A supplier of warehouse systems equips halls where shelves are brought to the pickers, to save them walking. It needs a low-profile shelf-lifting robot that drives under a standing shelf, lifts it, carries it over a grid of floor codes to the picking station and sets it down. The hall is dry and heated, and people stay out while robots run. The robot recharges on the halls' 48 V inductive floor pads. If it dies under a shelf, one person with a portable battery must be able to lower the shelf and roll the robot out.

The maker is a sheet-metal and machining firm. It will not pay for casting patterns or press dies, and its deburring drum takes nothing longer than 300 mm.

| Need | Target or limit |
|---|---|
| Volume | 300 a year |
| Works cost | 9,000 euros at most |
| Payload | 600 kg, its centre up to 1.8 m high and 50 mm off the middle |
| Lift | 60 mm, in 4 s at most |
| Shelf on the floor | underside 335 mm high; legs 840 mm apart, clear |
| Shelf sockets | four, 60 mm mouths, on a 540 mm square; the shelf may stand 15 mm off its mark |
| Turning on the spot | inside a 1.2 m circle |
| Speed, loaded | 1.4 m/s |
| Stop from full speed, also on power failure | within 2 m |
| Floor | charging pads 15 mm high; dips of 8 mm under a driven wheel |
| Mass of the robot | 200 kg at most, for the workshop hoist |
| Any battery unit handled in service | 10 kg at most |

The designer's answer:

**What fits under the shelf**

The shelf's underside is at 335 mm and the charging pads stand 15 mm high, so everything has to live in about 300 mm of height. I set the lowered height at 320 mm to the tips of four centring cones. Each cone is 58 mm across at its foot and 3 mm at its tip, so in a 60 mm socket it can catch a shelf 28 mm off. The shelf rests on a shoulder 300 mm above the floor. After a 60 mm stroke the shoulder is at 360 mm, and the shelf's legs hang 25 mm clear.

The turning circle decides where the drive wheels go. With the wheels at mid-length, a body of 967 x 750 mm with rounded corners sweeps a circle of 1,067 mm. With the wheels 340 mm toward one end, the far corners would sweep about 1.67 m, which the grid does not allow. So two driven wheels sit in the middle and steer by their difference in speed, and a swivel castor stands near each corner.

**Lifting 600 kg without height**

Four upright electric cylinders are the obvious lift. Between the floor plate at 25 mm and the lift plate's underside at 278 mm there are 253 mm. A cylinder of the type I can buy needs its stroke plus about 150 mm for bearings, nut and rod bush. With 60 mm of stroke, 9 mm of overrun and a 42 mm belt case it comes to 261 mm. Bare screws would fit, but four of them need synchronising, and the works cost speaks against four drives.

I lay one cylinder along the centreline instead. It pulls a pair of main levers on the front shaft, and a push rod turns the rear shaft in step. Four levers, 72 mm long, swing from 17 degrees below level to 33 above: 72 x (sin 17 + sin 33) = 60 mm. They raise four rods under the lift plate. The rods tilt as the levers swing, so two 25 mm steel columns in bushed blocks guide the plate.

The shoulders reach the shelf only after 35 mm, but I size the lift for a full load from the very start, where it is hardest. The payload's moment is 5,886 N x 0.0689 m = 405 N m, and the cylinder acts 125 mm from the shaft, so it must pull 3.25 kN, or about 3.4 kN with the top frame. At full height the payload asks 1.9 kN. A 1.6 N m servomotor, a 2:1 belt and a screw of 5 mm lead give 1.6 x 2 x 2π x 0.85 / 0.005 = 3.4 kN continuously and 10 kN at peak. There is next to no continuous margin, but a stroke lasts only 141 / 45 = 3.1 s.

**Keeping the wheels on the floor**

Six rigid points of support would leave a driven wheel hanging in an 8 mm dip. Each drive unit therefore swings on an angle lever whose axle lies 120 mm behind the wheel. It moves 4.5 degrees each way, which is 9.4 mm at the wheel, before it meets rubber buffers. Steel stops follow at 5.3 degrees.

For grip I want about 1.3 kN on each wheel under a full shelf. Springs alone could give that, but 2.6 kN of spring force exceeds the empty robot's weight of about 1.7 kN and would lift its castors. So the lift does the pressing. The cylinder's rear end is pinned to a cross link between the upright arms of both angle levers, 116 mm above their axles. A raised full shelf pulls each arm with about 0.93 kN. A tension spring adds some 0.27 kN: (0.93 + 0.27) x 116 / 120 = 1.16 kN, and the drive unit's own weight makes up the rest. An empty robot has the springs and that weight.

Each wheel has the same belt and, but for a weaker brake, the same motor as the lift, and a 9:1 planetary gearbox: 1.6 x 18 x 0.9 = 26 N m, or 288 N at the 180 mm wheel. Accelerating 770 kg at 0.5 m/s² takes 385 N, and rolling resistance perhaps 115 N, so 250 N a wheel. Swivelling four loaded castors from rest may ask 350 N a wheel, which the peak of 864 N covers. A forward pull of 350 N also takes 350 x 94 / 120 = 274 N off the wheel, so the tyre then needs a friction of about 0.34, which is to be tested. The gearbox is rated at 130 N m against a peak of 78. The wheel's axle runs in two 6007 bearings, the outer one only 10 mm inboard of the tyre's middle, so the gearbox shaft carries hardly any wheel load.

**Three hundred a year**

The cost limit and the ban on patterns and dies settle the structure: laser-cut S355 plates, located by tabs and slots and welded into a tub. The floor is 5 mm, the cheeks 8, the decks over the castors 10 and the rolled walls 2.5. A cast frame would save welding but needs the patterns. Welded plates are not accurate enough for shafts, so the shafts run in spherical bearings, and the pads under their blocks are drilled and reamed after welding, through the floor, in one jig. Shim packs take up the plates' thickness scatter at the lift's pins.

The walls, front cover and service panel are too long for the drum, so their flat blanks are brushed by hand before rolling. The floor, bulkheads, front cheeks, front decks, lift plate and its ribs, push rod and lead bridge also exceed 300 mm and need brushing too. That is labour I accept. The hood is vacuum formed from 5 mm ABS over one tool. A steel hood with this double curvature would need dies, and plastic lets the antennas under it work. The wheel treads are TPU, moulded onto turned aluminium discs. One milled belt plate serves all three drives, which spreads its programming and fixtures over 900 pieces a year.

**Power, stopping and rescue**

Two 24 V lithium iron phosphate batteries in series give 48 V. Split this way, each weighs 8.5 kg. They slide out forward once the front cover and one strap each are off, with the top raised. A lockable main switch cuts both battery leads and both of the rectifier's output leads.

The stop switch and a radio receiver open a two-channel relay. The drives ramp down at 0.7 m/s², then spring-applied brakes close. If power fails, the 1.1 N m brakes alone give 1.1 x 18 / 0.9 / 0.09 = 244 N a wheel, or 0.63 m/s² loaded. Two guarded buttons at the rear release the wheel and lift brakes, and a socket beside them takes 24 V when the batteries are flat. The lift motor is then shorted through resistors, so the shelf sinks slowly.

The 48 V leads run along the right of the floor and most signals along the left, tied to saddles, with rubber trim where they pass through plates. Motor cables hang in free loops near the rocker axles.

**Assembly and service**

The tub is welded, machined and coated, then gets castors, harness and electronics. The drive units are built on the bench, lowered in and held by one axle each. The lift linkage goes onto its dowels, then come cylinder and cross link, wheels, top frame, batteries, covers and hood. The four cones clamp the hood, so it comes off with four turned parts. Four lugs on the cheeks take the hoist.

**Check against the brief**

- Payload: missed by the castors. Drive force and lift are enough, the lift with the thin continuous margin above. The castors share about 507 kg. Moving forward, the front ones trail to 308 mm from the middle and the rear ones to 372, so each front one carries 507 x 372 / 680 / 2 = 139 kg. A shelf 50 mm off toward one of them adds about 36, which makes 175 kg, against a rating of 300 that usually holds only up to 4 km/h, while full speed is 5.0; a stop adds about 50 more for two seconds. On an uneven floor two diagonal castors could carry nearly everything, and one of them then about 300 kg, its full rating. How far the tub's twist shares this is open. A stop would then add 2 x 50 kg to that one, so before release castors rated for 400 kg at 6 km/h must replace these. Whether any fit the same 106 mm of height and the 166 mm openings in the floor must still be checked. The model still has the ones rated for 300 kg.
- Height of the load: to be tested. At the brakes' rated 244 N a wheel, a shelf 1.8 m high and 50 mm forward gives about 1,000 N m, and rolling resistance adds about 170. Braking also presses each driven wheel down by about 0.2 kN more, which leaves some 4,570 N on the castors; at 308 mm from the middle they resist 1,410. But a spring brake may grip harder than rated, and at about 315 N a wheel the shelf would tip. Brakes rated at 290 N would leave only 9% for that; these leave 29%. From 1.4 m/s they may also drop to 190 N, which is 22% less, before the stop takes 2 m, closing time aside. Whether their scatter stays between these limits is to be tested.
- Lift: met, 60 mm in 3.1 s of the 4 allowed.
- Shelf: met, with 15 mm over the cones, 45 mm beside each flank (30 when the shelf is off its mark) and 28 mm of catch.
- Turning circle: met, 1,067 mm against 1,200.
- Speed: met by the drives only, 3,000 / 18 rpm on a 180 mm wheel is 1.57 m/s, and the drives cap the motors at 2,675 rpm, which gives 1.4. The need stays open until the castors are replaced by ones rated for that speed.
- Stop: to be tested. From 1.4 m/s it takes 1.40 m on the ramp and 1.55 m on the brakes. The ramp leaves 0.60 m, or 0.43 s of travel, for radio and relay to respond. Without the cap it would take 1.76 m and 1.94 m, and the ramp would leave 0.24 m, or 0.15 s.
- Charging pads: not shown. As drawn, the pickup clears them by only 17 - 15 = 2 mm, which the scatter of castor heights and welded floor may use up. That scatter must be added up, and shims put between castors and decks if it does. Under a full shelf, where castor treads and tub give a little, it is to be tested. A larger gap would weaken the charge, so the pads must lie on flat floor and worn castors must be changed early. The buyer must still confirm that floor, and that the halls' pads suit the 1.5 kW pickup.
- Dips: met, 9.4 mm of travel for 8 mm.
- Floor codes: to be tested. The camera sees a 150 mm square from 100 mm up; the codes' size and spacing must be asked of the buyer.
- Mass: met on estimate. The pieces add up to about 172 kg, and the hoist allows 200.
- Battery unit: met, 8.5 kg; the limit is 10.
- Rescue: to be tested; I expect a full shelf to be on the floor within about 10 s, but the top must then sink at least 20 mm more by its own weight before the cones are free. If friction holds it up, the lift needs a return spring. To roll the robot out, one person must hold the wheel button and pull; the model has no handle for that yet, and the drag of the dead drives is still to be worked out.
- Works cost: not costed. Parts and labour, hand brushing included, must be added up against the 9,000 euros before release. The shared drive, the laser-cut tub and the formed hood serve it.
- Volume: 300 a year suits these processes.

There is no obstacle scanner, so the robot depends on the area staying closed. Every gate therefore gets an interlock that triggers the radio stop and unlocks only when the robots stand, about 2 s later. Each robot is rearmed at its own button, inside the area, so the radio stop lasts until the hall is started from outside with the gates shut. The robot's relay stores the press of the button and arms only then. This adds to the cost of each hall, and the buyer has yet to agree to it.

design.py (build123d, millimetres) builds the pieces and their assembly, and ends with product, the parts list, where each made piece names the folder of its shop programs. Its other words: bodies: what moves as one, the first standing still; joins: how the copies of a body hold; joints: a tree, each at 0 in the pose drawn; stops: copies that meet at the end of a range; loops: pins that close a linkage; couples: gears, screws, belts and cables; rolls: how it runs on the floor; springs: their two ends; cables: drawn only; order: each copy with the way it comes from, and how far; show: about six seconds of the product at work; along: threaded on before the wire is fixed; carries: the load of its use; yearly: how many are made in a year; spec: the ratings, loads, sizes and flows of such a product; drives: what moves each axis; tools: tool points with their payload. Part 1 of 4:

FILE: design.py
"""Shelf-lifting warehouse robot: two sprung drive wheels, four castors and a lever lift under a formed hood.

The front is at -x, the vehicle's left side at -y; the origin lies on the floor between the drive wheels.
"""

import functools
import math

from build123d import *


def sin(angle):
    return math.sin(math.radians(angle))


def cos(angle):
    return math.cos(math.radians(angle))


def grid(xs, ys):
    return [(x, y) for x in xs for y in ys]


def circle_of(diameter, count, first):
    return [(diameter / 2 * cos(first + k * 360 / count), diameter / 2 * sin(first + k * 360 / count)) for k in range(count)]


SIDES = (-1, 1)  # left, right; also front, rear
CLEARANCE = {3: 3.4, 4: 4.5, 5: 5.5, 6: 6.6, 8: 9}  # ISO 273 medium
PITCH = {3: 0.5, 4: 0.7, 5: 0.8, 6: 1, 8: 1.25, 12: 1.75, 16: 2}  # ISO 261 coarse
RUN = 0.05  # what a shaft is under its bush or bore
TIGHT, K6, BUSH_TIGHT = 0.03, 0.01, 0.05  # interference of a joint ring in its seat, of a ball bearing on its shaft, and of a bush in an H7 seat
END_PLAY, WELD_PLAY = 0.2, 0.4  # beside a machined face, and beside a welded lug
CLINCH_HOLE = 5.4  # for a self-clinching nut M4
WELD_GAP = 0.1
TAB_L, TAB_H = 30, 4  # tabs and slots locate the plates of the tub for welding
PANEL_PLAY = 0.3  # round a lamp, switch or socket
EDGE = 0.5  # lead-in chamfer
EDGE_BREAK = 0.3  # on cut edges that a hand meets

# Hood
LENGTH, WIDTH, HEIGHT = 967, 750, 320  # to the cone tips, lowered
END_R, CORNER_R = 1100, 135  # bulge of the ends and the corners, in plan
HOOD_TOP, HOOD_LOW, HOOD_DRAFT = 297, 150, 1
HOOD_SHEET, HOOD_T = 5, 3.6  # before and after forming
TOP_HALF = 350  # the flat top
TOP_FRONT, TOP_REAR = (352, 2200, 65), (417, 900, 75)  # its ends: tip, bulge, corner
CREASE = [(-484, 262), (-400, 267), (-315, 274), (-200, 277), (-60, 278), (185, 274), (330, 268), (420, 258), (484, 249)]  # x, z
CREASE_R, TOP_R = 13, 14
SKIRT = [(-490, 160), (-478, 174), (-466, 189), (-455, 194), (-440, 190), (-420, 189), (-380, 194), (-280, 200), (-165, 202), (0, 199), (110, 194), (230, 185), (350, 175), (420, 167), (490, 156)]  # x, z
CHANNEL = [(-440, 96), (-355, 118), (0, 161), (250, 164), (460, 152)]  # x, half width
RECESS, FLANK = 4, 18  # the channel and the dishes round the cones: depth, and slope of their flanks
DISH_D, HOOD_HOLE = 74, 38
HOOD_WASHER_T, HOOD_WASHER_SQUEEZE = 3, 0.6  # rubber, which takes up the scatter of the formed wall

# Cones and top frame
CONE_PITCH = 540  # a square, so that a shelf is picked up from any side
CONES = grid((-CONE_PITCH / 2, CONE_PITCH / 2), (-CONE_PITCH / 2, CONE_PITCH / 2))
CONE_Z = HOOD_TOP - RECESS
CONE_BASE_D, CONE_BASE_H, CONE_D, CONE_TIP_D = 72, 7, 58, 3
CONE_COLLAR_D, CONE_SPIGOT_D, CONE_SPIGOT_H, CONE_M, CONE_STUD = 36, 24, 3, 12, 16
CONE_RELIEF_D, CONE_RELIEF_W, CONE_EDGE = 9.4, 4, 1.2
CONE_PIN_HOLES, CONE_PIN_D, CONE_PIN_DEPTH = circle_of(64, 2, 0), 4, 4  # for a face spanner
CONE_COLLAR_H = HOOD_T + HOOD_WASHER_T - HOOD_WASHER_SQUEEZE
CONE_SPIGOT = -CONE_COLLAR_H - CONE_SPIGOT_H
PLATE_TOP, PLATE_T = 283, 5
PLATE_Z = PLATE_TOP - PLATE_T
PLATE_SIZE, PLATE_R, EAR_END, EAR_Y = (650, 640), 50, 408, (-176, -100)  # an ear for the rear column, and no steel over the aerial
PLATE_WINDOW_L, PLATE_WINDOWS = 430, ((-220, 140), (0, 200), (220, 140))  # y and width
SEAT_D, SEAT_PILOT_D, SEAT_PILOT_L, SEAT_RECESS_D, SEAT_RECESS_H = 56, 30, 16, 24.4, 3.5
SEAT_H = CONE_Z - CONE_COLLAR_H - PLATE_TOP
RIB_T, RIB_H, RIB_L, RIB_APART = 6, 30, 610, 64

# Tub
TUB_INSET = 12  # inside the hood's outline
TUB_HALF, TUB_TIP = WIDTH / 2 - TUB_INSET, LENGTH / 2 - TUB_INSET
TUB_END = (TUB_TIP, END_R - TUB_INSET, CORNER_R - TUB_INSET)
TUB_FLAT = 4  # between the rolled corner and the rolled end
TUB_LOW = 20
TUB_TOP, TUB_REAR_TOP, COVER_TOP = 256, 242, 251  # rims, which the lowered hood clears even when both wheels hang
TUB_FALL = (60, 300)  # where the rear shell's rim falls
WALL, BASE_T = 2.5, 5
FLOOR = TUB_LOW + BASE_T
INSIDE = TUB_HALF - WALL - WELD_GAP
ARCH_R, ARCH_Z = 96, (72, 99)
SEAM_Z, SEAM_TURN, SEAM = 132, 33, 1.5  # the front cover: lower edge, where it ends on the corners, gap
COVER_SCREW_TURN, COVER_SCREW_Z = 7.8, (195, 220)  # between the batteries, which slide out past the posts
LAP_TURN, LAP_SCREW_TURN, LAP_Z, LAP_SCREW_Z = 12, 6, (202, 250), (212, 240)  # the cover's ends lap over the shell, under the skirt: degrees from the seam
POST_T, POST_W, POST_TOP, POST_ARM = 5, 24, COVER_TOP, 65  # the antennas stand above the steel rims, under the plastic hood
ANTENNA_IN, ANTENNA_D, ANTENNA_HOLE, ANTENNA_STUD, ANTENNA_H, AERIAL_H = 50, 12, 12.5, 12, 10, 18
SERVICE_TURN, SERVICE_Z, SERVICE_T = 11, (30, 122), 2  # the low front panel
SERVICE_WINDOW, SERVICE_WINDOW_R, SERVICE_SCREW_TURN, SERVICE_SCREW_Z = (220, 44), 20, 7, (52, 100)
PANEL_X, PANEL_Z, PANEL_SIZE, PANEL_T = -158, 67, (76, 72), 2
PANEL_WINDOW, PANEL_R, PANEL_SCREWS = (40, 68), 4, grid((-29, 29), (-25, 25))
LAMP_D, LAMP_BEZEL_D, LAMP_PITCH, SOCKET_D = 12, 14, 23, 24
SWITCH_X, SWITCH_Z, SWITCH_D, BUTTON_Z, BUTTON_D = 221, 135, 22, 83, 19
ISOLATOR_TURN, ISOLATOR_Z, ISOLATOR_D, ISOLATOR_L, ISOLATOR_FLAT = 6.3, 100, 63, 76, 22  # the main switch, on the right half of the rear
ISOLATOR_POLES = {"battery minus": 25, "battery plus": 39, "charge minus": 53, "charge plus": 66, "auxiliary": 73}  # how far behind the wall their terminals lie
RELEASE_TURNS, RESCUE_TURN, RESCUE_Z, RESCUE_D = (-4.6, -6.4), -5.5, 58, 16  # two brake release buttons and their supply socket, at the rear
STRIP_W, STRIP_Z, STRIP_T, BEZEL = 19, (95, 182), 1, (33, 30)
TYPE_PLATE, TYPE_PLATE_AT, TYPE_PLATE_T = (62, 32), (224, 50), 0.5
DISPLAY_Z, DISPLAY_WINDOW, DISPLAY_BEZEL, DISPLAY_SCREW_TURN, DISPLAY_SEAT = 90, (82, 38), (118, 48), 2.7, 2.5

# Inside of the tub
BULKHEAD_T, BULKHEAD_X, BULKHEAD_LOW, FRAME_TOP = 5, (-105, 198), 110, 120  # x: their front faces
DUCT, DUCT_R = (244, 37), 15  # the arch over the cables, the camera's pane and the pickup
TRIM_T, TRIM_LIP = 1.5, 5  # rubber on the edges that cables pass
SADDLES, SADDLE, SADDLE_SCREWS = [(x, side * y) for x, y in ((-165, 58), (40, 73), (318, 55), (378, 55)) for side in SIDES] + [(-238, 55)], (14, 50, 10), grid((0,), (-32, 32))
CLIP, CLIP_WALL, CLIP_SCREW = (12, 22, 11), 1.5, 18  # a cushioned clip: its width, the room in it, and how far its screw stands aside
FLOOR_CLIP, CHEEK_CLIP, DECK_CLIP = (-310, 112), (-335, 80), (229, 228)  # on the base, on the right front cheek and on the right rear deck
CROSS_CLIP_Y, CROSS_CLIP_Z = (-95, 0, 95), 91  # behind the rear bulkhead
BRIDGE_X, BRIDGE_W, BRIDGE_T, BRIDGE_TAP, BRIDGE_CLIP_X, BRIDGE_CLIP_Y = -370, 40, 3, 10, -6, (-100, 0, 100)  # it carries the battery leads across, over the computer
BULKHEAD_TABS, BULKHEAD_NOTCH = (-320, -195, 195, 320), 212
CHEEK_Y, CHEEK_T, CHEEK_END = 164, 8, 455
CHEEK_WINDOW_Z, CHEEK_WINDOW_H, CHEEK_WINDOW_R = 68, 46, 12
CABLE_WINDOW, REAR_CHEEK_WINDOWS = (-152, -120), ((216, 288), (390, 436))
CHEEK_TABS, CHEEK_NOTCHES = ((-420, -135), (245, 420)), ((-320, -190), (230, 295))  # front, rear: tabs in the base, notches for the decks
LUG_X, LUG_Z, LUG_R, LUG_HOLE = (-410, 438), 140, 17, 16  # four lugs for the shackles of a hoist
DECK_Z, DECK_T = 106, 10
DECK_Y, DECK_TOP = CHEEK_Y + CHEEK_T, DECK_Z + DECK_T
DECK_WINDOW, DECK_WINDOW_AT = (145, 150), (-207, 262)
CASTOR_X, CASTOR_Y, CASTOR_BOLTS, CASTOR_WELL = 340, 260, grid((-40, 40), (-40, 40)), 166
CASTORS = grid((-CASTOR_X, CASTOR_X), (-CASTOR_Y, CASTOR_Y))
CASTOR_D, CASTOR_W, CASTOR_EDGE_R, CASTOR_TRAIL, CASTOR_PLATE, CASTOR_PLATE_T = 80, 30, 2, 32, 100, 5
CASTOR_LEG_T, CASTOR_TRACK, CASTOR_HUB_L = 10, 42, 20  # a wheel on each side of the leg
CASTOR_WHEELS = grid((CASTOR_TRAIL,), (-CASTOR_TRACK / 2, CASTOR_TRACK / 2))
WHEEL_WELL = ((58, 272), (80, 308))  # half length, and where it begins across

# Wheels; sizes across the vehicle count from its centreline
WHEEL_D, WHEEL_W, WHEEL_OUT, DISC_D, TREAD_R = 180, 50, 365, 164, 3
AXIS_Z, WHEEL_IN = WHEEL_D / 2, WHEEL_OUT - WHEEL_W
HUB_SCREWS, WHEEL_TURN = circle_of(31.5, 8, 22.5), 15  # ISO 9409-1 circle of 31.5
HUB_SINK_D, HUB_SINK_H, HUB_DIMPLE_D, HUB_DIMPLE_H = 9.5, 5, 14, 2
WEB_T, DISC_BORE, DISC_PILOT_H = 12, 144, 2
RIM_GROOVES, RIM_GROOVE_W, RIM_GROOVE_D = (WHEEL_IN + 10, WHEEL_OUT - 16), 6, 160  # they key the tread
BEARING_D, BEARING_OD, BEARING_W, BEARING_Y = 35, 62, 14, (292, 323)  # 6007
SPACER_D, SPACER_BORE, BEARING_FLOAT = 42, 35.1, 0.1  # the spacer is so much longer than the housing's rib
SEAL_D, SEAL_W, SEAL_TIGHT = 45, 8, 0.2  # DIN 3760
AXLE_Y = (286, WHEEL_OUT - WEB_T + DISC_PILOT_H)
AXLE_BORE, AXLE_KEY, AXLE_KEY_TO, AXLE_TAP = 20, 6, 12.8, 13  # DIN 6885 keyway
HOUSING_D, HOUSING_FLANGE_D, HOUSING_FLANGE_T, HOUSING_PILOT_L, HOUSING_END, HOUSING_RIB_D = 76, 114, 12, 6, 348, 56
GEAR_D, GEAR_FLANGE, GEAR_FLANGE_T, GEAR_SCREWS, GEAR_RATIO = 80, 90, 10, circle_of(100, 4, 45), 9

# Belt drives, one size for both wheels and the lift
BELT_PITCH, BELT_W, BELT_TEETH, BELT_C = 5, 15, 75, 95.6  # HTD 5M
SMALL_TEETH, LARGE_TEETH, PULLEY_Z, PULLEY_L = 24, 48, 14, 20
DRIVE_Y = 150  # mounting face of the wheels' belt plates
CASE_W, CASE_Y, CASE_T, CASE_FLOOR, LID_T = 100, (-46, 148), 40, 12, 2
BELT_R, BELT_BACK, BELT_ROOM = [teeth * BELT_PITCH / (2 * math.pi) for teeth in (LARGE_TEETH, SMALL_TEETH)], 1.2, 2.6  # pitch radii; the back outside them; the gap round the back
POCKET_HEAD, POCKET_R = (77, 81), 7
LID_SCREWS, LID_END_SCREWS, LID_TAP = grid((-42, 42), (-36, 36)), grid((-20, 20), (142,)), 16
SPIGOT_D, SPIGOT_H, SPIGOT_SCREWS, SINK_D, SINK_H = 50, 3, circle_of(70, 4, 45), 11, 6.5
MOTOR_W, MOTOR_L, MOTOR_SPIGOT, MOTOR_SCREWS, MOTOR_SLOT, TENSION = 80, 125, 70, circle_of(90, 4, 45), 70.4, 4  # 80 servo flange; slots for the belt's tension
MOTOR_TORQUE, MOTOR_PEAK, MOTOR_CAP, MOTOR_PLUGS = 1.6, 4.8, 2675, (-68, -108)  # the wheels' drives cap their 3000 rpm motors, for 1.4 m/s
SHAFT_D, SHAFT_KEY, SHAFT_SHOULDER, WASHER_T = 14, 5, 18, 1.2

# Rockers
PIVOT_X, PIVOT_Z, PIVOT_D = 120, 94, 20
KEEPER_T, KEEPER_R, KEEPER_DROP = 3, (12, 9), 36
ROCK, ROCK_HARD = 4.5, 5.3  # degrees each way to the buffers, and to the steel stops behind them
ROCKER_Y, ROCKER_T, ROCKER_RING_R, ROCKER_BOSS_R, ROCKER_EYE_R, NOSE_R = 278, 12, 58, 32, 22, 12
BUFFER_D, BUFFER_H, TOE_X, HEEL_X = 20, 15, -84, 174
TOE_Z = PIVOT_Z + (FLOOR + BUFFER_H + NOSE_R - PIVOT_Z + (PIVOT_X - TOE_X) * sin(ROCK)) / cos(ROCK)
HEEL_Z = PIVOT_Z + (FLOOR + BUFFER_H + NOSE_R - PIVOT_Z + (HEEL_X - PIVOT_X) * sin(ROCK)) / cos(ROCK)
TONGUE_X, TONGUE_H, STOP_WINDOW_W = BULKHEAD_X[0] - 4, 14, 70  # the toe's tongue stops on the edges of a window in the bulkhead
STOP_WINDOW_Z = [PIVOT_Z + (TOE_Z + way * TONGUE_H / 2 - PIVOT_Z) / cos(ROCK_HARD) + way * (PIVOT_X - BULKHEAD_X[0]) * sin(ROCK_HARD) / cos(ROCK_HARD) for way in SIDES]
STOP_WINDOW_Y = ROCKER_Y + ROCKER_T
BUFFERS = [(x, side * (ROCKER_Y + ROCKER_T / 2)) for side in SIDES for x in (TOE_X, HEEL_X)]
BRACKET_T, BRACKET_X, BRACKET_TOP, BRACKET_BACK, BRACKET_TAB = 10, 100, (142, 118), 60, 130
BRACKET_Y = (220, INSIDE - BRACKET_T)
BUSH_OD, BUSH_FLANGE, BUSH_WALL, PIVOT_BUSH_L, HUB_D = 23, 30, 1.5, 21.5, 40  # flanged bushes of 20; their seats are chamfered by one wall for the bend under the flange
HUB_Y = (BRACKET_Y[0] + BRACKET_T + WELD_PLAY + BUSH_WALL, BRACKET_Y[1] - WELD_PLAY - BUSH_WALL)
PIVOT_END, PIVOT_TAP, PIVOT_HOLE = BRACKET_Y[0] - 2, 16, 21
JIG_PLAY = 0.2  # in the holes of welded lugs that share a pin

# Lift linkage
LIFT = 60
SHAFT_Z, LEVER_L, LEVER_DOWN, SWING = 70, 72, 17, 50  # the levers hang 17 degrees down, and turn 50
MAIN_L, MAIN_LEAN, CRANK_L = 193, 52.5, 75  # the main lever leans forward, which makes room for the retracted cylinder
SHAFT_X = [way * CONE_PITCH / 2 + LEVER_L * cos(LEVER_DOWN) for way in SIDES]
ROD_X, ROD_LOW, ROD_TOP = [way * CONE_PITCH / 2 for way in SIDES], SHAFT_Z - LEVER_L * sin(LEVER_DOWN), 240
LINK_Z, (MAIN_EYE, MAIN_EYE_RAISED) = 210, [(SHAFT_X[0] - MAIN_L * sin(lean), SHAFT_Z + MAIN_L * cos(lean)) for lean in (MAIN_LEAN, MAIN_LEAN - SWING)]
CRANK_X, CRANK_Z = [x - CRANK_L * sin(SWING / 2) for x in SHAFT_X], SHAFT_Z + CRANK_L * cos(SWING / 2)
REACH = math.dist(MAIN_EYE, (PIVOT_X, LINK_Z))  # cylinder and cross link pitch about the joints on the rockers, and hang nose down when the top is lowered
STROKE, RUN_OUT = round(REACH - math.dist(MAIN_EYE_RAISED, (PIVOT_X, LINK_Z))), 4.5  # the working stroke, and what the cylinder has to spare at each end
NOSE_DOWN = math.degrees(math.asin((LINK_Z - MAIN_EYE[1]) / REACH))
LEVER_SHAFT_D, JOURNAL_D, JOURNAL_OD, JOURNAL_BALL_D, JOURNAL_BALL_W, JOURNAL_RING_W = 35, 25, 42, 35.5, 20, 16  # ISO 12240-1 spherical plain bearing GE 25
JOURNAL_RIB_D, JOURNAL_TIGHT = 38, 0.02  # the shoulder behind its outer ring; the interference of its ball on an m6 journal
SHAFT_FLAT, LEVER_ANGLE = 15.5, 90 + LEVER_DOWN - SWING / 2  # flats clock the levers, and their ends place them
BLOCK_T, BLOCK_W, BLOCK_H, BLOCK_SCREW_X = 25, 76, 65, (-28, 28)
BLOCK_PAD_T, BLOCK_PAD_OUT, DOWEL_D, DOWEL_L, DOWEL_OUT, DOWEL_X = 10, 4, 6, 16, 7, (-14, 14)  # each pad passes through its cheek, and stands out beyond it for the weld
BLOCK_FOOT, DOWEL_SEAT, DOWEL_PILOT = FLOOR + BLOCK_PAD_T, DOWEL_OUT + 2, DOWEL_D - 0.2
BLOCK_Y = CHEEK_Y - 1 - BLOCK_T
SHOULDER_Y, SHAFT_END_Y = BLOCK_Y - (JOURNAL_BALL_W - JOURNAL_RING_W) / 2, CHEEK_Y - 6
LEVER_Y, LEVER_T, LEVER_HUB_R, LEVER_TIP_R, CHEEK_LEVER_T = 94, 10, 29, 18, 10
EYE_D, BALL_D, BALL_W, EYE_W, EYE_OD, EYE_L, EYE_THREAD = 16, 28.58, 21, 15, 42, 66, 40  # ISO 12240-4 rod end M16
ROD_Y = LEVER_Y + LEVER_T + BALL_W / 2
ROD_WASHER = (13, 24, 2.5)  # hardened, under the lock nuts
LOCK_NUT_AF, LOCK_NUT_H, LOCK_NUT_COLLAR = 19, 8, 4  # DIN 985 M12, the low type, so that the shoulder screw's thread passes through its nylon ring
ROD_WELL, ROD_WELL_Y = (44, 38), ROD_Y - LEVER_T / 2  # the lower rod ends and their levers dip into the base when both wheels hang
SLEEVE_AF, SLEEVE_L, SLEEVE_TAP, JAM_NUT_H = 24, 120, 36, 8
SUSPENSION_W = RIB_APART - RIB_T - 2 * WELD_GAP  # from rib to rib
CRANK_PIN_D, CRANK_COLLAR_D, PUSH_Y, PUSH_T, PUSH_H, PUSH_EYE_R = 20, 28, 57, 10, 32, 21
CLEVIS_SPACER = (16.2, 22, 7)  # beside the swivel head, so that the piston rod passes between the main levers
CHEEK_LEVER_Y = BALL_W / 2 + CLEVIS_SPACER[2] + WELD_PLAY
FORK_OUT = 2 * (CHEEK_LEVER_Y + CHEEK_LEVER_T)  # over both main levers, and over the fork head's jaws
CLEVIS_HEAD_D, CLEVIS_HEAD_H, PIN_END = 22, 4, 4
SHIM_T, SHIM_OD = 2.5, {16: 22, 20: 28}  # DIN 988 under each circlip, made up from 0 to 4 at assembly: it takes up -0.5/+0.9 on each rolled plate, and weld splay
CLEVIS_GRIP, CRANK_GRIP = FORK_OUT + WELD_PLAY + SHIM_T, (-FORK_OUT / 2 - WELD_PLAY - SHIM_T, PUSH_Y + PUSH_T + END_PLAY + SHIM_T)  # where the circlips bear
CIRCLIPS = {16: (15.2, 1, 3.7, 2.2), 20: (19, 1.2, 4, 2.6), 35: (33, 1.5, 5.6, 3.9)}  # DIN 471: groove, thickness, lug, back
GUIDE_X, GUIDE_D, GUIDE_BUSH_OD, GUIDE_BUSH_L, GUIDE_LOW, GUIDE_TAP = 385, 25, 28, 25, 111, 17
GUIDE_BLOCK, GUIDE_BLOCK_Z, GUIDE_SCREWS, GUIDE_WASHER = (70, 45, 85), 170, grid((-25, 25), (15, 70)), (8.4, 16, 1.6)
GUIDE_Y, GUIDE_TOP, TOWER_W = CHEEK_Y - GUIDE_BLOCK[1] / 2, GUIDE_BLOCK_Z + GUIDE_BLOCK[2], GUIDE_BLOCK[0] + 10
COLUMNS = [(BULKHEAD_X[0] - GUIDE_BLOCK[1] / 2, -125), (GUIDE_X, -GUIDE_Y)]  # on a horn of the front bulkhead, and on a tower of the left rear cheek
HORN_ROOT, GUSSET_X, GUSSET_T, GUSSET_L, GUSSET_TOE, GUSSET_SNIPE = (-192, -78), 396, 5, 145, 12, 10  # horn and gusset take the side load in their own planes
COLUMN_PIN_D, COLUMN_PIN_PLAY, COLUMN_FLOAT = 16, 0.3, 4  # the rear column's pin stands in a hole of the lift plate, the front one's in a slot along x
COLUMN_PAD_T, COLUMN_PAD_SQUEEZE, COLUMN_WASHER = 3, 0.5, (6.4, 25, 1.5)  # a rubber ring lets each column lean as its block does
COLUMN_PIN_L = PLATE_T + COLUMN_PAD_T - COLUMN_PAD_SQUEEZE

# Actuator, cross link and springs
CYLINDER_X, CYLINDER_D, PISTON_D, SCREW_D, SCREW_LEAD = 131, 64, 32, 20, 5
THRUST_L, NUT_L, GLAND_L = 45, 50, 55  # thrust bearings; ball nut with its guide and magnet; rod bush and wiper
CYLINDER_L = THRUST_L + NUT_L + STROKE + 2 * RUN_OUT + GLAND_L
SWIVEL_OUT, PISTON_TAP, TRIP = 38, 29, 2  # from the rod's end to the swivel head's centre
PISTON_END, NUT_Z = PIVOT_X - CYLINDER_X - REACH + SWIVEL_OUT, [GLAND_L - CYLINDER_L + RUN_OUT + z for z in (0, NUT_L)]
END_SWITCHES = (NUT_Z[0] + STROKE + TRIP, NUT_Z[0] - TRIP)  # the magnet on the nut's front end trips them between the working stroke and the stops
BAR_X, BAR_W, BAR_H, BAR_SCREW_X, BAR_TAP, BAR_BUSH_OD = 212, 40, 20, (-10, 10), 18, 18
ARM_T, ARM_H, ARM_EYE_R, ARM_END, JOINT_OD = 15, 36, 28, 236, 32
ARM_Y = ROCKER_Y - (BALL_W + ARM_T) / 2
FORK_X = CYLINDER_X + CASE_T + LID_T
FORK_BASE_T, FORK_W, FORK_SLOT_X, FORK_END_X = 14, 50, 188, 230
SPRING_Y, SPRING_WIRE, SPRING_OD, SPRING_COILS, SPRING_FREE = 325, 3.5, 24, 28, 135  # free length inside the hooks; it sits at 177
STUD_AF, STUD_HEX_L, STUD_D, STUD_END, STUD_GROOVE_D, STUD_GROOVE_W, STUD_TAP = 24, 27, 14, 42, 10, 4, 18
ANCHOR_X, ANCHOR_T, ANCHOR_H, ANCHOR_IN, ANCHOR_TAP = -80, 40, 25, 311, 16  # x: its rear face
RING_X, RING_D, RING_WIRE = ANCHOR_X + 18, 28, 8  # DIN 580 M8

# Electrics
BATTERY, BATTERY_X, BATTERY_Y = (240, 160, 108), -252, 258  # low enough to leave over the front shell, under the raised skirt
POLES, POLE_L, POLE_LEAD = {"plus": (35, 85, 18), "minus": (-35, 60, 16), "signal": (35, 35, 12)}, 21, 14  # y, z and diameter of the keyed plugs on its front
TRAY_T, TRAY_H, TRAY_R, TRAY_PLAY, TRAY_WINDOW = 1.5, 20, 2, 0.5, (170, 110)
STRAP_T, STRAP_W, STRAP_FOOT, STRAP_LIP, STRAP_SCREW = 2.5, 40, 25, 16, 135
PAD_L, PAD_T, PAD_SQUEEZE, PAD_X = 10, 3, 1, 110  # foam under the strap
STRAP_HALF, STRAP_H = BATTERY[0] / 2 + TRAY_PLAY, BATTERY[2] + PAD_T - PAD_SQUEEZE
MODULE_SCREW, MODULE_FOOT_T, MODULE_H = 62, 3, 70
BAY_X, BAY_Y, MODULE_X = 125, (141, 190), 324  # on the floor beside the lift motor, and on the rear decks
MODULES = {
    "Safety relay": (BAY_X, -BAY_Y[0], FLOOR), "Left drive": (BAY_X, -BAY_Y[1], FLOOR), "Charge rectifier": (BAY_X, BAY_Y[0], FLOOR), "Right drive": (BAY_X, BAY_Y[1], FLOOR),
    "Brake chopper": (MODULE_X, -205, DECK_TOP), "Converter": (MODULE_X, -255, DECK_TOP), "Lift drive": (MODULE_X, 305, DECK_TOP),
}
PLUG_X, PLUG, PLUG_H = (-42, -21, 0, 21, 42), (17, 18), 10
SMALL_SCREW, SMALL_H, CONTROL_FUSE_AT, RECEIVER_AT = 22, 44, (230, -220), (419, 0)
GEAR_FOOT_L, GEAR_FOOT_SCREW, STUD_COVER, STUD_COVER_H = 100, 44, 15, 8  # fuse block and contactor: their feet, and the shrouds of their M6 studs
FUSE_AT, FUSE_BLOCK = (365, 228), (76, 80, 40)  # behind the lift plate, so that the fuses are changed from above
FUSE_STUD_X, FUSE_LANES, MINUS_LANE, MINUS_STUD_X = (-15, 15), {"converter": -30, "charge": -10, "drives": 30}, 10, (-27, -9, 9, 27)  # MIDI fuses, 30 between their studs
CONTACTOR_AT, CONTACTOR, CONTACTOR_STUDS = (286, 228), (60, 76, 66), grid((-16, 16), (-20, 20))
SHORTING_AT, SHORTING, SHORTING_SCREW = (230, 321), (44, 48, 57), 29
PICKUP_AT, PICKUP_D, PICKUP_T, PICKUP_LOW = (170, 0), 170, 20, 17  # let into the base, so that it passes over a floor pad of 15
PICKUP_SCREWS, PICKUP_TAP, PICKUP_GLAND, PICKUP_GLAND_D, PICKUP_GLAND_H = circle_of(120, 4, 45), 7, (72, 0), 20, 14
SHIELD_T, SHIELD_D, SHIELD_R, SHIELD_FLANGE_D, SHIELD_SCREWS = 3, 220, 6, 264, circle_of(250, 6, 0)  # 25 of air round the coil, then aluminium; the steel lies behind that
SHIELD_WINDOW, SHIELD_TOP = SHIELD_D + 2 * SHIELD_R + 2 * SHIELD_T - 4, PICKUP_LOW + PICKUP_T + SHIELD_T
CAMERA_X, CAMERA_Z, CAMERA_D, CAMERA_SCREWS = -52, 92, 38, grid((-15, 15), (-34, 34))  # its lens is 100 above the floor, and sees a square of 150
CAMERA_WINDOW, CAMERA_PANE, CAMERA_PANE_T = 120, 132, 3
MOUNT_T, MOUNT_W, MOUNT_H, MOUNT_END, MOUNT_SCREWS = 3, 80, 24, 25, grid((-18, 18), (76,))
COMPUTER_AT, COMPUTER_SCREWS = (-385, 62), grid((-35, 35), (-56, 56))
COMPUTER_SOCKET_Y, COMPUTER_SOCKET_Z, COMPUTER_BACK = (-36, -18, 0, 18, 36), (22, 42), 58
BOARD_AT, BOARD, BOARD_T, BOARD_R, BOARD_HOLES, STANDOFF_H = (-385, -65), (90, 120), 1.6, 3, grid((-40, 40), (-55, 55)), 12
BOARD_Z = FLOOR + STANDOFF_H
BOARD_PLUG_X, BOARD_PLUG_Y = 32, {"computer": 41, "drives": 24, "supply": 8, "end switches": -12, "lamps": -36}

# Where the screws go into base and decks
BLOCK_PADS = [(x, side * (BLOCK_Y + BLOCK_T / 2)) for x in SHAFT_X for side in SIDES]
BLOCK_SCREWS, BLOCK_DOWELS = ([(x + dx, y) for x, y in BLOCK_PADS for dx in pattern] for pattern in (BLOCK_SCREW_X, DOWEL_X))
SUSPENSIONS = [(x, side * (LEVER_Y + LEVER_T / 2)) for x in ROD_X for side in SIDES]
STRAP_SCREWS = grid((BATTERY_X - STRAP_SCREW, BATTERY_X + STRAP_SCREW), (BATTERY_Y,))
BAY_SCREWS, LEFT_SCREWS, RIGHT_SCREWS = ([(x + way * MODULE_SCREW, y) for x, y, z in MODULES.values() for way in SIDES if z == level and y * side >= 0] for level, side in ((FLOOR, 0), (DECK_TOP, -1), (DECK_TOP, 1)))
BAY_SCREWS += [(RECEIVER_AT[0], RECEIVER_AT[1] + way * SMALL_SCREW) for way in SIDES]
LEFT_SCREWS += [(CONTROL_FUSE_AT[0], CONTROL_FUSE_AT[1] + way * SMALL_SCREW) for way in SIDES]
RIGHT_SCREWS += [(x, y + way * apart) for (x, y), apart in ((FUSE_AT, GEAR_FOOT_SCREW), (CONTACTOR_AT, GEAR_FOOT_SCREW), (SHORTING_AT, SHORTING_SCREW)) for way in SIDES]

SCREWS = {  # standard, thread, length; these, the cones, the spring posts and the eye bolts go in with medium thread locker
    "Castor screw": ("ISO4762", 8, 14), "Pickup screw": ("ISO7380", 4, 8), "Camera screw": ("ISO4762", 4, 8), "Saddle screw": ("ISO4762", 4, 8),
    "Computer screw": ("ISO4762", 4, 8), "Board screw": ("ISO7380", 3, 6), "Module screw": ("ISO4762", 4, 10),
    "Strap screw": ("ISO4762", 6, 12), "Panel screw": ("ISO7380", 4, 8), "Service screw": ("ISO7380", 4, 8),
    "Cover screw": ("ISO7380", 5, 8), "Display screw": ("ISO7380", 4, 8), "Axle screw": ("ISO7380", 8, 16),
    "Keeper screw": ("ISO7380", 5, 12), "Wheel screw": ("ISO4762", 5, 16), "Gearbox screw": ("ISO4762", 6, 30),
    "Spigot screw": ("ISO4762", 6, 16), "Motor screw": ("ISO7380", 6, 20), "Pulley screw": ("ISO7380", 5, 12),
    "Lid screw": ("ISO7380", 6, 12), "Fork screw": ("ISO4762", 6, 30), "Arm screw": ("ISO4762", 8, 30),
    "Block screw": ("ISO4762", 8, 80), "Guide screw": ("ISO4762", 8, 55), "Column screw": ("ISO7380", 6, 16),
    "Horn screw": ("ISO4762", 8, 65), "Shield screw": ("ISO10642", 3, 8), "Mount screw": ("ISO4762", 4, 8), "Clip screw": ("ISO7380", 4, 6),
    "Bridge screw": ("ISO7380", 4, 10), "Lap screw": ("ISO7380", 4, 8), "Floor screw": ("ISO4762", 4, 8),
}

# ---------------------------------------------------------------- features

BOTTOM = (Align.CENTER, Align.CENTER, Align.MIN)
CUT = Mode.SUBTRACT
UP, DOWN, AFT, FORE = (0, 0, 1), (0, 0, -1), (1, 0, 0), (-1, 0, 0)


def facing(point, way=UP, up=None):
    """The place at point whose z runs along way, and whose y points up."""
    up = Vector(up or (UP if abs(way[2]) < 0.5 else (0, 1, 0)))
    return Plane(point, up.cross(Vector(way)), way).location


def moved(points, by):
    return [(x + by[0], y + by[1]) for x, y in points]


def barrel(d, low, high, mode=Mode.ADD):
    with Locations((0, 0, low)):
        Cylinder(d / 2, high - low, align=BOTTOM, mode=mode)


def block(x, y, low, high, at=(0, 0), mode=Mode.ADD):
    with Locations((*at, low)):
        Box(x, y, high - low, align=BOTTOM, mode=mode)


def holes(d, places):
    with Locations(*places):
        Circle(d / 2, mode=CUT)


def window(size, at, r=6):
    with Locations(at):
        RectangleRounded(*size, r, mode=CUT)


def span(x0, x1, y0, y1, mode=Mode.ADD):
    with Locations(((x0 + x1) / 2, (y0 + y1) / 2)):
        Rectangle(abs(x1 - x0), abs(y1 - y0), mode=mode)


def arm(a, ra, b, rb):
    """Two round ends and the taper between them."""
    way = math.degrees(math.atan2(b[1] - a[1], b[0] - a[0]))
    side = math.degrees(math.acos((ra - rb) / math.dist(a, b)))
    Polygon(*[(p[0] + r * cos(way + s * side), p[1] + r * sin(way + s * side)) for p, r, s in ((a, ra, -1), (b, rb, -1), (b, rb, 1), (a, ra, 1))], align=None)
    for p, r in ((a, ra), (b, rb)):
        with Locations(p):
            Circle(r)


def pilot_depth(m, depth):
    return depth + 3 * PITCH[m]


def tapped(m, depth, *places):
    """Blind tapped holes; a place's z points out of the mouth."""
    with Locations(*places):
        barrel(m, -depth, 0, CUT)
        barrel(round(m - PITCH[m], 1), -pilot_depth(m, depth), 0, CUT)


def rims(part, *pairs):
    """The round edges that have these diameters and heights."""
    return [e for e in part.edges().filter_by(GeomType.CIRCLE) if any(abs(2 * e.radius - d) < 0.005 and abs(e.arc_center.Z - z) < 0.005 for d, z in pairs)]


def circlip_groove(d, low):
    groove, thick = CIRCLIPS[d][:2]
    with Locations((0, 0, low + (thick + 0.1) / 2)):
        add(Solid.make_cylinder(d, thick + 0.1, Plane.XY.offset(-(thick + 0.1) / 2)).cut(Solid.make_cylinder(groove / 2, 10, Plane.XY.offset(-5))), mode=CUT)


def end_of(half, end, flat=0):
    """Half the angle of a bulging end, and the x at which its corners begin."""
    tip, big, small = end
    turn = math.degrees(math.asin((half - small) / math.hypot(big - small, flat)) - math.atan2(flat, big - small))
    return turn, tip - big + (big - small) * cos(turn) - flat * sin(turn)


def plan_edges(half, front, rear, flat=0, inset=0):
    """A plan with straight sides and bulging ends; an end is its tip and the radii of bulge and corners."""
    arcs = []
    for way, end in ((1, rear), (-1, front)):
        (tip, big, small), (turn, corner) = end, end_of(half, end, flat)
        for centre, r, start, sweep in (((corner, small - half), small, -90, 90 - turn), ((tip - big, 0), big, -turn, 2 * turn), ((corner, half - small), small, turn, 90 - turn)):
            arcs.append(Edge.make_three_point_arc(*[(Vector(centre) + Vector(r - inset, 0).rotate(Axis.Z, start + k * sweep / 2)) * way for k in range(3)]))
    edges = []
    for this, following in zip(arcs, arcs[1:] + arcs[:1]):
        edges += [this, Edge.make_line(this @ 1, following @ 0)] if (this @ 1 - following @ 0).length > 0.01 else [this]
    return edges


def tub_plan(inset):
    return Face(Wire(plan_edges(TUB_HALF, TUB_END, TUB_END, TUB_FLAT, inset)))


def on_end(way, turn, z, inset=0):
    """The place on the tub's front (-1) or rear (1), so many degrees toward +y; its z points outward."""
    r = TUB_END[1] - inset
    return facing((way * (TUB_TIP - TUB_END[1] + r * cos(turn)), r * sin(turn), z), (way * cos(turn), sin(turn), 0))


def on_corner(side, turn, z, inset=0):
    """The place on a front corner of the tub, so many degrees round from its side; its z points outward."""
    r, way = TUB_END[2] - inset, (-sin(turn), side * cos(turn), 0)
    return facing((-end_of(TUB_HALF, TUB_END, TUB_FLAT)[1] + r * way[0], side * (TUB_HALF - TUB_END[2]) + r * way[1], z), way)


def outward(side, x, y, z):
    return facing((x, side * y, z), (0, side, 0))


def inward(side, x, y, z):
    return facing((x, side * y, z), (0, -side, 0))


def cover_zone(gap):
    """The plan of what the front cover takes from the tub, less a gap at each end."""
    corner = end_of(TUB_HALF, TUB_END, TUB_FLAT)[1]
    x, y = -corner - gap * cos(SEAM_TURN), TUB_HALF - TUB_END[2] - gap * sin(SEAM_TURN)
    far = (x - 2 * CORNER_R * sin(SEAM_TURN), y + 2 * CORNER_R * cos(SEAM_TURN))
    return Face(Wire.make_polygon([(x, -y), (x, y), far, (-LENGTH, far[1]), (-LENGTH, -far[1]), (far[0], -far[1])]))


# ---------------------------------------------------------------- hood and top frame


def ring(half, front, rear):
    return [edge @ (k / count) for edge, count in zip(plan_edges(half, front, rear), (6, 12, 6, 16) * 2) for k in range(count)]


def height_on(curve, x):
    """The height of a side-view curve at x."""
    low, high = 0.0, 1.0
    for _ in range(24):
        middle = (low + high) / 2
        low, high = (middle, high) if curve.position_at(middle).X < x else (low, middle)
    return curve.position_at(low).Y


@functools.cache
def hood_body(wall, wider=0):
    """The hood as a solid: skirt, sloping shoulder and flat top; with a wall, the room inside it. A tool has wider recesses."""
    end, crease_line = (LENGTH / 2, END_R, CORNER_R), Edge.make_spline([Vector(p) for p in CREASE])
    rim = [p + Vector(0, 0, HOOD_LOW) for p in ring(WIDTH / 2, end, end)]
    stations = range(len(rim))

    def along(points, k):
        return (points[(k + 1) % len(points)] - points[k]).normalized() + (points[k] - points[k - 1]).normalized()

    def inside(points, k, other):
        """The inner corner between the shoulder and another wall."""
        shoulder = along(points, k).cross(top[k] - crease[k]).normalized()
        return points[k] - (shoulder + other) * wall / (1 + shoulder.dot(other))

    out = [along(rim, k).cross(Vector(UP)).normalized() for k in stations]
    crease = [p + (Vector(UP) - n * sin(HOOD_DRAFT)) * (height_on(crease_line, p.X) - HOOD_LOW) for p, n in zip(rim, out)]
    top = [p + Vector(0, 0, HOOD_TOP) for p in ring(TOP_HALF, TOP_FRONT, TOP_REAR)]
    sections = [[rim[k] - out[k] * wall for k in stations], [inside(crease, k, out[k]) for k in stations], [inside(top, k, Vector(UP)) for k in stations]]
    run = [sum((rim[(j + 1) % len(rim)] - rim[j]).length for j in range(k)) for k in range(len(rim) + 1)]
    floor, ease, rise = CONE_Z - wall, wall * math.tan(math.radians(FLANK / 2)) + wider, 1.5 * RECESS
    flank = rise / math.tan(math.radians(FLANK))
    with BuildPart() as body:
        add(Solid.make_loft([Wire([Edge.make_spline(points, periodic=True, parameters=run)]) for points in sections], ruled=True))
        fillet(body.edges().filter_by(lambda e: e.is_closed).sort_by(Axis.Z)[1], CREASE_R - wall)
        fillet(body.edges().filter_by(lambda e: e.is_closed).sort_by(Axis.Z)[-1], TOP_R - wall)
        for z, more in ((floor, ease), (floor + rise, ease + flank)):  # the channel
            with BuildSketch(Plane.XY.offset(z)):
                with BuildLine():
                    right, left = [Spline([(x, side * (y + more)) for x, y in CHANNEL]) for side in (1, -1)]
                    Line(right @ 0, left @ 0)
                    Line(right @ 1, left @ 1)
                make_face()
        loft(ruled=True, mode=CUT)
        channel = body.faces().filter_by(GeomType.PLANE).sort_by_distance((0, 0, floor))[0]
        fillet(channel.edges().filter_by(lambda e: abs((e @ 0.5).Y) < CHANNEL[0][1]), TOP_R - wall)  # where it runs out
        with Locations(*[(x, y, floor) for x, y in CONES]):  # dishes
            Cone(DISH_D / 2 + ease, DISH_D / 2 + ease + flank, rise, align=BOTTOM, mode=CUT)
    return body.part


def make_hood():
    (mouth, *outside), (opening, *inside) = (hood_body(wall).faces().sort_by(Axis.Z) for wall in (0, HOOD_T))
    with BuildPart() as hood:
        add(Solid(Shell([*outside, *inside, Face(mouth.outer_wire(), [opening.outer_wire()])])))
        with BuildSketch(Plane.XZ):  # the skirt's arched edge
            with BuildLine():
                arch = Spline(SKIRT)
                Polyline(arch @ 0, (SKIRT[0][0], 0), (SKIRT[-1][0], 0), arch @ 1)
            make_face()
        extrude(amount=WIDTH, both=True, mode=CUT)
        with Locations(*CONES):
            barrel(HOOD_HOLE, PLATE_TOP, HOOD_TOP, CUT)
    return hood.part


def make_cone():
    """Its base presses the hood onto a rubber washer; its collar bears on the seat and carries the shelf."""
    with BuildPart() as cone:
        barrel(CONE_BASE_D, 0, CONE_BASE_H)
        with Locations((0, 0, CONE_BASE_H)):
            Cone(CONE_D / 2, CONE_TIP_D / 2, HEIGHT - CONE_Z - CONE_BASE_H, align=BOTTOM)
        barrel(CONE_COLLAR_D, -CONE_COLLAR_H, 0)
        barrel(CONE_SPIGOT_D, CONE_SPIGOT, 0)
        barrel(CONE_RELIEF_D, CONE_SPIGOT - CONE_RELIEF_W, 0)
        barrel(CONE_M, CONE_SPIGOT - CONE_STUD, CONE_SPIGOT - CONE_RELIEF_W)
        chamfer(rims(cone, (CONE_BASE_D, CONE_BASE_H), (CONE_M, CONE_SPIGOT - CONE_STUD)), CONE_EDGE)
        chamfer(rims(cone, (CONE_SPIGOT_D, CONE_SPIGOT)), EDGE)
        with Locations(*CONE_PIN_HOLES):
            barrel(CONE_PIN_D, CONE_BASE_H - CONE_PIN_DEPTH, CONE_BASE_H, CUT)
    return cone.part


def make_cone_seat():
    with BuildPart() as seat:
        barrel(SEAT_D, 0, SEAT_H)
        barrel(SEAT_PILOT_D, -SEAT_PILOT_L, 0)
        barrel(SEAT_RECESS_D, SEAT_H - SEAT_RECESS_H, SEAT_H, CUT)
        barrel(CONE_M, -SEAT_PILOT_L, SEAT_H, CUT)
        chamfer(rims(seat, (SEAT_D, SEAT_H), (SEAT_PILOT_D, -SEAT_PILOT_L), (SEAT_RECESS_D, SEAT_H)), EDGE)
    return seat.part


def make_lift_plate():
    with BuildPart() as plate:
        with BuildSketch() as outline:
            RectangleRounded(*PLATE_SIZE, PLATE_R)
            span(0, EAR_END, *EAR_Y)
            fillet(outline.vertices().filter_by(lambda v: v.X > 0 and round(v.Y) in EAR_Y), 20)
            for y, wide in PLATE_WINDOWS:
                window((PLATE_WINDOW_L, wide), (0, y), 30)
            holes(SEAT_PILOT_D + 2 * WELD_GAP, CONES)
            slots((TAB_L, LEVER_T), SUSPENSIONS)
            holes(COLUMN_PIN_D + COLUMN_PIN_PLAY, COLUMNS[1:])
            with Locations(COLUMNS[0]):
                SlotCenterToCenter(COLUMN_FLOAT, COLUMN_PIN_D + COLUMN_PIN_PLAY, mode=CUT)
        extrude(amount=PLATE_T)
    return plate.part


def make_plate_rib():
    with BuildPart() as rib:
        with BuildSketch() as outline:
            span(-RIB_L / 2, RIB_L / 2, -RIB_H, 0)
            chamfer(outline.vertices().group_by(Axis.Y)[0], RIB_H / 2)
        extrude(amount=RIB_T)
    return rib.part


def make_suspension():
    """A web that is welded to the lift plate and to both ribs, which take the moment of the rod beside it."""
    high, half = PLATE_Z - ROD_TOP, SUSPENSION_W / 2
    with BuildPart() as lug:
        with BuildSketch() as outline:
            span(-half, half, -LEVER_TIP_R, high)
            fillet(outline.vertices().group_by(Axis.Y)[0], LEVER_TIP_R + 6)
            span(-TAB_L / 2, TAB_L / 2, high, high + TAB_H)
            holes(EYE_D, [(0, 0)])
        extrude(amount=LEVER_T)
        chamfer(rims(lug, (EYE_D, LEVER_T)), EDGE)
    return lug.part


def make_guide_column():
    """Its origin is the end of the pin that stands in the lift plate."""
    low = GUIDE_LOW - PLATE_TOP
    with BuildPart() as column:
        barrel(GUIDE_D - RUN, low, -COLUMN_PIN_L)
        barrel(COLUMN_PIN_D, -COLUMN_PIN_L, 0)
        chamfer(rims(column, (GUIDE_D - RUN, low)), 2 * EDGE)
        chamfer(rims(column, (COLUMN_PIN_D, 0), (GUIDE_D - RUN, -COLUMN_PIN_L)), EDGE)
        tapped(6, GUIDE_TAP, facing((0, 0, 0)))
    return column.part


def make_guide_block():
    with BuildPart() as guide:
        Box(*GUIDE_BLOCK, align=BOTTOM)
        barrel(GUIDE_BUSH_OD, 0, GUIDE_BLOCK[2], CUT)
        chamfer(rims(guide, (GUIDE_BUSH_OD, GUIDE_BLOCK[2])), EDGE)
        with BuildSketch(Plane.XZ):
            with Locations(*GUIDE_SCREWS):
                Circle(CLEARANCE[8] / 2)
        extrude(amount=GUIDE_BLOCK[1], both=True, mode=CUT)
    return guide.part


# ---------------------------------------------------------------- tub


def brush_edges(sheet, wall):
    """Breaks the rim of a sheet that is too long for the tumbler, on both of its faces; the blank is brushed before it is rolled."""
    skins = sheet.faces().filter_by(lambda face: face.area > 0.6 * wall * sum(edge.length for edge in face.edges()))
    edges = [edge for face in skins for edge in face.edges()]
    chamfer([edge for edge in edges if edges.count(edge) == 1], EDGE_BREAK)


def half_shell(way):
    """The front (-1) or rear (1) half of the tub's wall, with its share of the wheel arches."""
    with BuildPart() as shell:
        with BuildSketch(Plane.XY.offset(TUB_LOW)):
            add(tub_plan(0))
            add(tub_plan(WALL), mode=CUT)
            span(0, -way * LENGTH, -WIDTH, WIDTH, CUT)
        extrude(amount=TUB_TOP - TUB_LOW)
        with BuildSketch(Plane.XZ):
            SlotCenterPoint((0, sum(ARCH_Z) / 2), (0, ARCH_Z[1]), 2 * ARCH_R)
        extrude(amount=WIDTH, both=True, mode=CUT)
    return shell.part


def make_front_shell():
    with BuildPart() as shell:
        add(half_shell(-1))
        with BuildSketch(Plane.XY.offset(SEAM_Z)):
            add(cover_zone(0))
        extrude(amount=TUB_TOP, mode=CUT)
        brush_edges(shell, WALL)
        with BuildSketch(Plane.XZ):  # behind the lamp panel, and behind the socket panel opposite
            with Locations((PANEL_X, PANEL_Z)):
                RectangleRounded(*PANEL_WINDOW, PANEL_R)
            with Locations(*moved(PANEL_SCREWS, (PANEL_X, PANEL_Z))):
                Circle(CLINCH_HOLE / 2)
        extrude(amount=WIDTH, both=True, mode=CUT)
        with BuildSketch(Plane(on_end(-1, 0, sum(SERVICE_Z) / 2))):
            RectangleRounded(*SERVICE_WINDOW, SERVICE_WINDOW_R)
        extrude(amount=-20, mode=CUT)
        with Locations(*[on_end(-1, side * SERVICE_SCREW_TURN, z) for side in SIDES for z in SERVICE_SCREW_Z]):
            barrel(CLINCH_HOLE, -2 * WALL, 1, CUT)
        with Locations(*LAP_SCREWS):
            barrel(CLINCH_HOLE, -2 * WALL, 1, CUT)
    return shell.part

def make_rear_shell():
    with BuildPart() as shell:
        add(half_shell(1))
        with BuildSketch(Plane.XZ):
            Polygon((TUB_FALL[0], TUB_TOP), (TUB_FALL[1], TUB_REAR_TOP), (LENGTH, TUB_REAR_TOP), (LENGTH, TUB_TOP), align=None)
        extrude(amount=WIDTH, both=True, mode=CUT)
        brush_edges(shell, WALL)
        with BuildSketch(Plane.XZ):
            with Locations((PIVOT_X, PIVOT_Z)):
                Circle(PIVOT_HOLE / 2)
            with Locations((PIVOT_X, PIVOT_Z - KEEPER_DROP)):
                Circle(CLEARANCE[5] / 2)
        extrude(amount=WIDTH, both=True, mode=CUT)
        with BuildSketch(Plane.XZ):  # on the left side only
            for d, z in ((SWITCH_D, SWITCH_Z), (BUTTON_D, BUTTON_Z)):
                with Locations((SWITCH_X, z)):
                    Circle((d + PANEL_PLAY) / 2)
        extrude(amount=WIDTH, mode=CUT)
        for d, place in ((ISOLATOR_D, ISOLATOR), (RESCUE_D, RESCUE), *[(BUTTON_D, place) for place in RELEASES]):
            with Locations(place):
                barrel(d + PANEL_PLAY, -2 * WALL, 1, CUT)
        with BuildSketch(Plane(on_end(1, 0, DISPLAY_Z))):
            Rectangle(*DISPLAY_WINDOW)
        extrude(amount=-20, mode=CUT)
        with Locations(*[on_end(1, side * DISPLAY_SCREW_TURN, DISPLAY_Z) for side in SIDES]):
            barrel(CLINCH_HOLE, -2 * WALL, 1, CUT)
    return shell.part


def make_front_cover():
    with BuildPart() as cover:
        with BuildSketch(Plane.XY.offset(SEAM_Z + SEAM)):
            add(tub_plan(0))
            add(tub_plan(WALL), mode=CUT)
            add(cover_zone(SEAM), mode=Mode.INTERSECT)
        extrude(amount=COVER_TOP - SEAM_Z - SEAM)
        brush_edges(cover, WALL)
        with Locations(*[on_end(-1, side * COVER_SCREW_TURN, z) for side in SIDES for z in COVER_SCREW_Z]):
            barrel(CLEARANCE[5], -2 * WALL, 1, CUT)
    return cover.part


def make_cover_lap():
    """Plug-welded onto an end of the front cover; it bears on the shell, and is screwed to it. Its origin is on the corner's axis, and its x points at the seam."""
    r, middle = TUB_END[2], sum(LAP_Z) / 2
    with BuildPart() as lap:
        with BuildSketch(Plane.XZ.rotated((0, 0, -LAP_TURN))):
            span(r, r + WALL, LAP_Z[0] - middle, LAP_Z[1] - middle)
        revolve(axis=Axis.Z, revolution_arc=2 * LAP_TURN)
        with Locations(*[Rot(0, 0, LAP_SCREW_TURN) * facing((r, 0, z - middle), AFT) for z in LAP_SCREW_Z]):
            barrel(CLEARANCE[4], -1, 2 * WALL, CUT)
    return lap.part


def make_service_panel():
    centre = TUB_END[1] - TUB_TIP
    with BuildPart() as panel:
        with BuildSketch(Plane((centre, 0, 0), (cos(SERVICE_TURN), -sin(SERVICE_TURN), 0), (-sin(SERVICE_TURN), -cos(SERVICE_TURN), 0))):
            span(-TUB_END[1] - SERVICE_T, -TUB_END[1], *SERVICE_Z)
        revolve(axis=Axis((centre, 0, 0), UP), revolution_arc=2 * SERVICE_TURN)
        brush_edges(panel, SERVICE_T)
        with Locations(*[on_end(-1, side * SERVICE_SCREW_TURN, z) for side in SIDES for z in SERVICE_SCREW_Z]):
            barrel(CLEARANCE[4], -1, 2 * SERVICE_T, CUT)
    return panel.part


def make_cover_post():
    """An antenna stands on its arm; at the front the cover is screwed to its back. Its z points outward."""
    high = POST_TOP - DECK_TOP
    with BuildPart() as post:
        with BuildSketch(Plane.ZY) as side_view:
            span(-POST_T, 0, 0, high)
            span(-POST_ARM, 0, high - POST_T, high)
            for corner, r in (((0, high), 2 * POST_T), ((-POST_T, high - POST_T), POST_T)):
                fillet(side_view.vertices().sort_by_distance(corner)[0], r)
        extrude(amount=POST_W / 2, both=True)
        with Locations(*[(0, z - DECK_TOP) for z in COVER_SCREW_Z]):
            barrel(5, -POST_T, 0, CUT)
        with Locations(facing((0, high, -ANTENNA_IN), (0, 1, 0))):
            barrel(ANTENNA_HOLE, -POST_T, 0, CUT)
    return post.part


def slots(size, places):
    with Locations(*places):
        Rectangle(size[0] + 2 * WELD_GAP, size[1] + 2 * WELD_GAP, mode=CUT)


def tabs_and_notches(tabs, notches):
    """An upright plate stands in the base by its tabs, and carries the decks' tabs in its notches."""
    for x in tabs:
        span(x - TAB_L / 2, x + TAB_L / 2, FLOOR - TAB_H, FLOOR)
    for x in notches:
        span(x - TAB_L / 2 - WELD_GAP, x + TAB_L / 2 + WELD_GAP, DECK_Z, FRAME_TOP, CUT)


def make_base_plate():
    with BuildPart() as base:
        with BuildSketch():
            add(tub_plan(WALL + WELD_GAP))
            for side in SIDES:
                for half, y in WHEEL_WELL:
                    window((2 * half, WIDTH), (0, side * (y + WIDTH / 2)), 10)
            holes(CASTOR_WELL, CASTORS)
            window((CAMERA_WINDOW, CAMERA_WINDOW), (CAMERA_X, 0), 10)
            holes(SHIELD_WINDOW, [PICKUP_AT])
            slots((BULKHEAD_T, TAB_L), grid([x + BULKHEAD_T / 2 for x in BULKHEAD_X], BULKHEAD_TABS))
            slots((TAB_L, CHEEK_T), grid(CHEEK_TABS[0] + CHEEK_TABS[1], [side * (CHEEK_Y + CHEEK_T / 2) for side in SIDES]))
            slots((TAB_L, BRACKET_T), grid((BRACKET_TAB,), [side * (y + BRACKET_T / 2) for side in SIDES for y in BRACKET_Y]))
            for at in grid(ROD_X, (-ROD_WELL_Y, ROD_WELL_Y)):
                window(ROD_WELL, at, 4)
            holes(CLEARANCE[8], BLOCK_SCREWS + BLOCK_DOWELS)  # drill, tap and reamer reach the pads through these
            holes(6, BUFFERS)
            holes(4, moved(COMPUTER_SCREWS, COMPUTER_AT) + [at for saddle in SADDLES for at in moved(SADDLE_SCREWS, saddle)])
            holes(4, BAY_SCREWS + [(FLOOR_CLIP[0] - CLIP_SCREW, FLOOR_CLIP[1])])
            holes(3, moved(BOARD_HOLES, BOARD_AT) + moved(SHIELD_SCREWS, PICKUP_AT))
        extrude(amount=BASE_T)
        chamfer(base.faces().sort_by(Axis.Z)[0].edges() - rims(base, (6, 0)), EDGE_BREAK)  # the buffers' studs fill their holes, and need the whole thread
    return base.part


def bulkhead_outline():
    """Low in the middle, where the push rod passes."""
    foot = CHEEK_Y - (FRAME_TOP - BULKHEAD_LOW)
    span(-INSIDE, INSIDE, FLOOR, FRAME_TOP)
    Polygon((-CHEEK_Y, FRAME_TOP), (-foot, BULKHEAD_LOW), (foot, BULKHEAD_LOW), (CHEEK_Y, FRAME_TOP), align=None, mode=CUT)
    window((DUCT[0], 2 * DUCT[1]), (0, FLOOR), DUCT_R)
    for side in SIDES:
        window((STOP_WINDOW_W, STOP_WINDOW_Z[1] - STOP_WINDOW_Z[0]), (side * STOP_WINDOW_Y, sum(STOP_WINDOW_Z) / 2), 12)
    tabs_and_notches(BULKHEAD_TABS, (-BULKHEAD_NOTCH, BULKHEAD_NOTCH))


def make_guide_bulkhead():
    """The front one stops the rockers and carries the camera; its horn carries the front guide block."""
    y = COLUMNS[0][1]
    with BuildPart() as bulkhead:
        with BuildSketch() as outline:
            bulkhead_outline()
            Polygon((HORN_ROOT[0], BULKHEAD_LOW), (HORN_ROOT[1], BULKHEAD_LOW), (y + TOWER_W / 2, GUIDE_TOP), (y - TOWER_W / 2, GUIDE_TOP), (HORN_ROOT[0], FRAME_TOP), align=None)
            fillet(outline.vertices().sort_by_distance((HORN_ROOT[1], BULKHEAD_LOW))[0], 10)
            holes(CLEARANCE[8], moved(GUIDE_SCREWS, (y, GUIDE_BLOCK_Z)))
            holes(4, MOUNT_SCREWS)
        extrude(amount=BULKHEAD_T)
    return bulkhead.part


def make_bulkhead():
    """The rear one carries the clips of the leads that cross from side to side."""
    with BuildPart() as bulkhead:
        with BuildSketch():
            bulkhead_outline()
            holes(4, grid(CROSS_CLIP_Y, (CROSS_CLIP_Z - CLIP_SCREW,)))
        extrude(amount=BULKHEAD_T)
    return bulkhead.part


def cheek_windows(windows):
    for x0, x1 in windows:
        window((x1 - x0, CHEEK_WINDOW_H), ((x0 + x1) / 2, CHEEK_WINDOW_Z), CHEEK_WINDOW_R)


def lifting_lug(x):
    span(x - LUG_R, x + LUG_R, FRAME_TOP, LUG_Z)
    with Locations((x, LUG_Z)):
        Circle(LUG_R)
    holes(LUG_HOLE, [(x, LUG_Z)])


def pad_notch(x):
    span(x - BLOCK_W / 2 - WELD_GAP, x + BLOCK_W / 2 + WELD_GAP, FLOOR, BLOCK_FOOT + WELD_GAP, CUT)


def make_front_cheek():
    """Closed between the castor's well and the control board."""
    with BuildPart() as cheek:
        with BuildSketch():
            span(-CHEEK_END, BULKHEAD_X[0], FLOOR, FRAME_TOP)
            cheek_windows([CABLE_WINDOW])
            tabs_and_notches(CHEEK_TABS[0], CHEEK_NOTCHES[0])
            pad_notch(SHAFT_X[0])
            lifting_lug(LUG_X[0])
            holes(4, [(CHEEK_CLIP[0] + CLIP_SCREW, CHEEK_CLIP[1])])
        extrude(amount=CHEEK_T)
        tapped(4, BRIDGE_TAP, facing((BRIDGE_X, FRAME_TOP, CHEEK_T / 2), (0, 1, 0)))
    return cheek.part
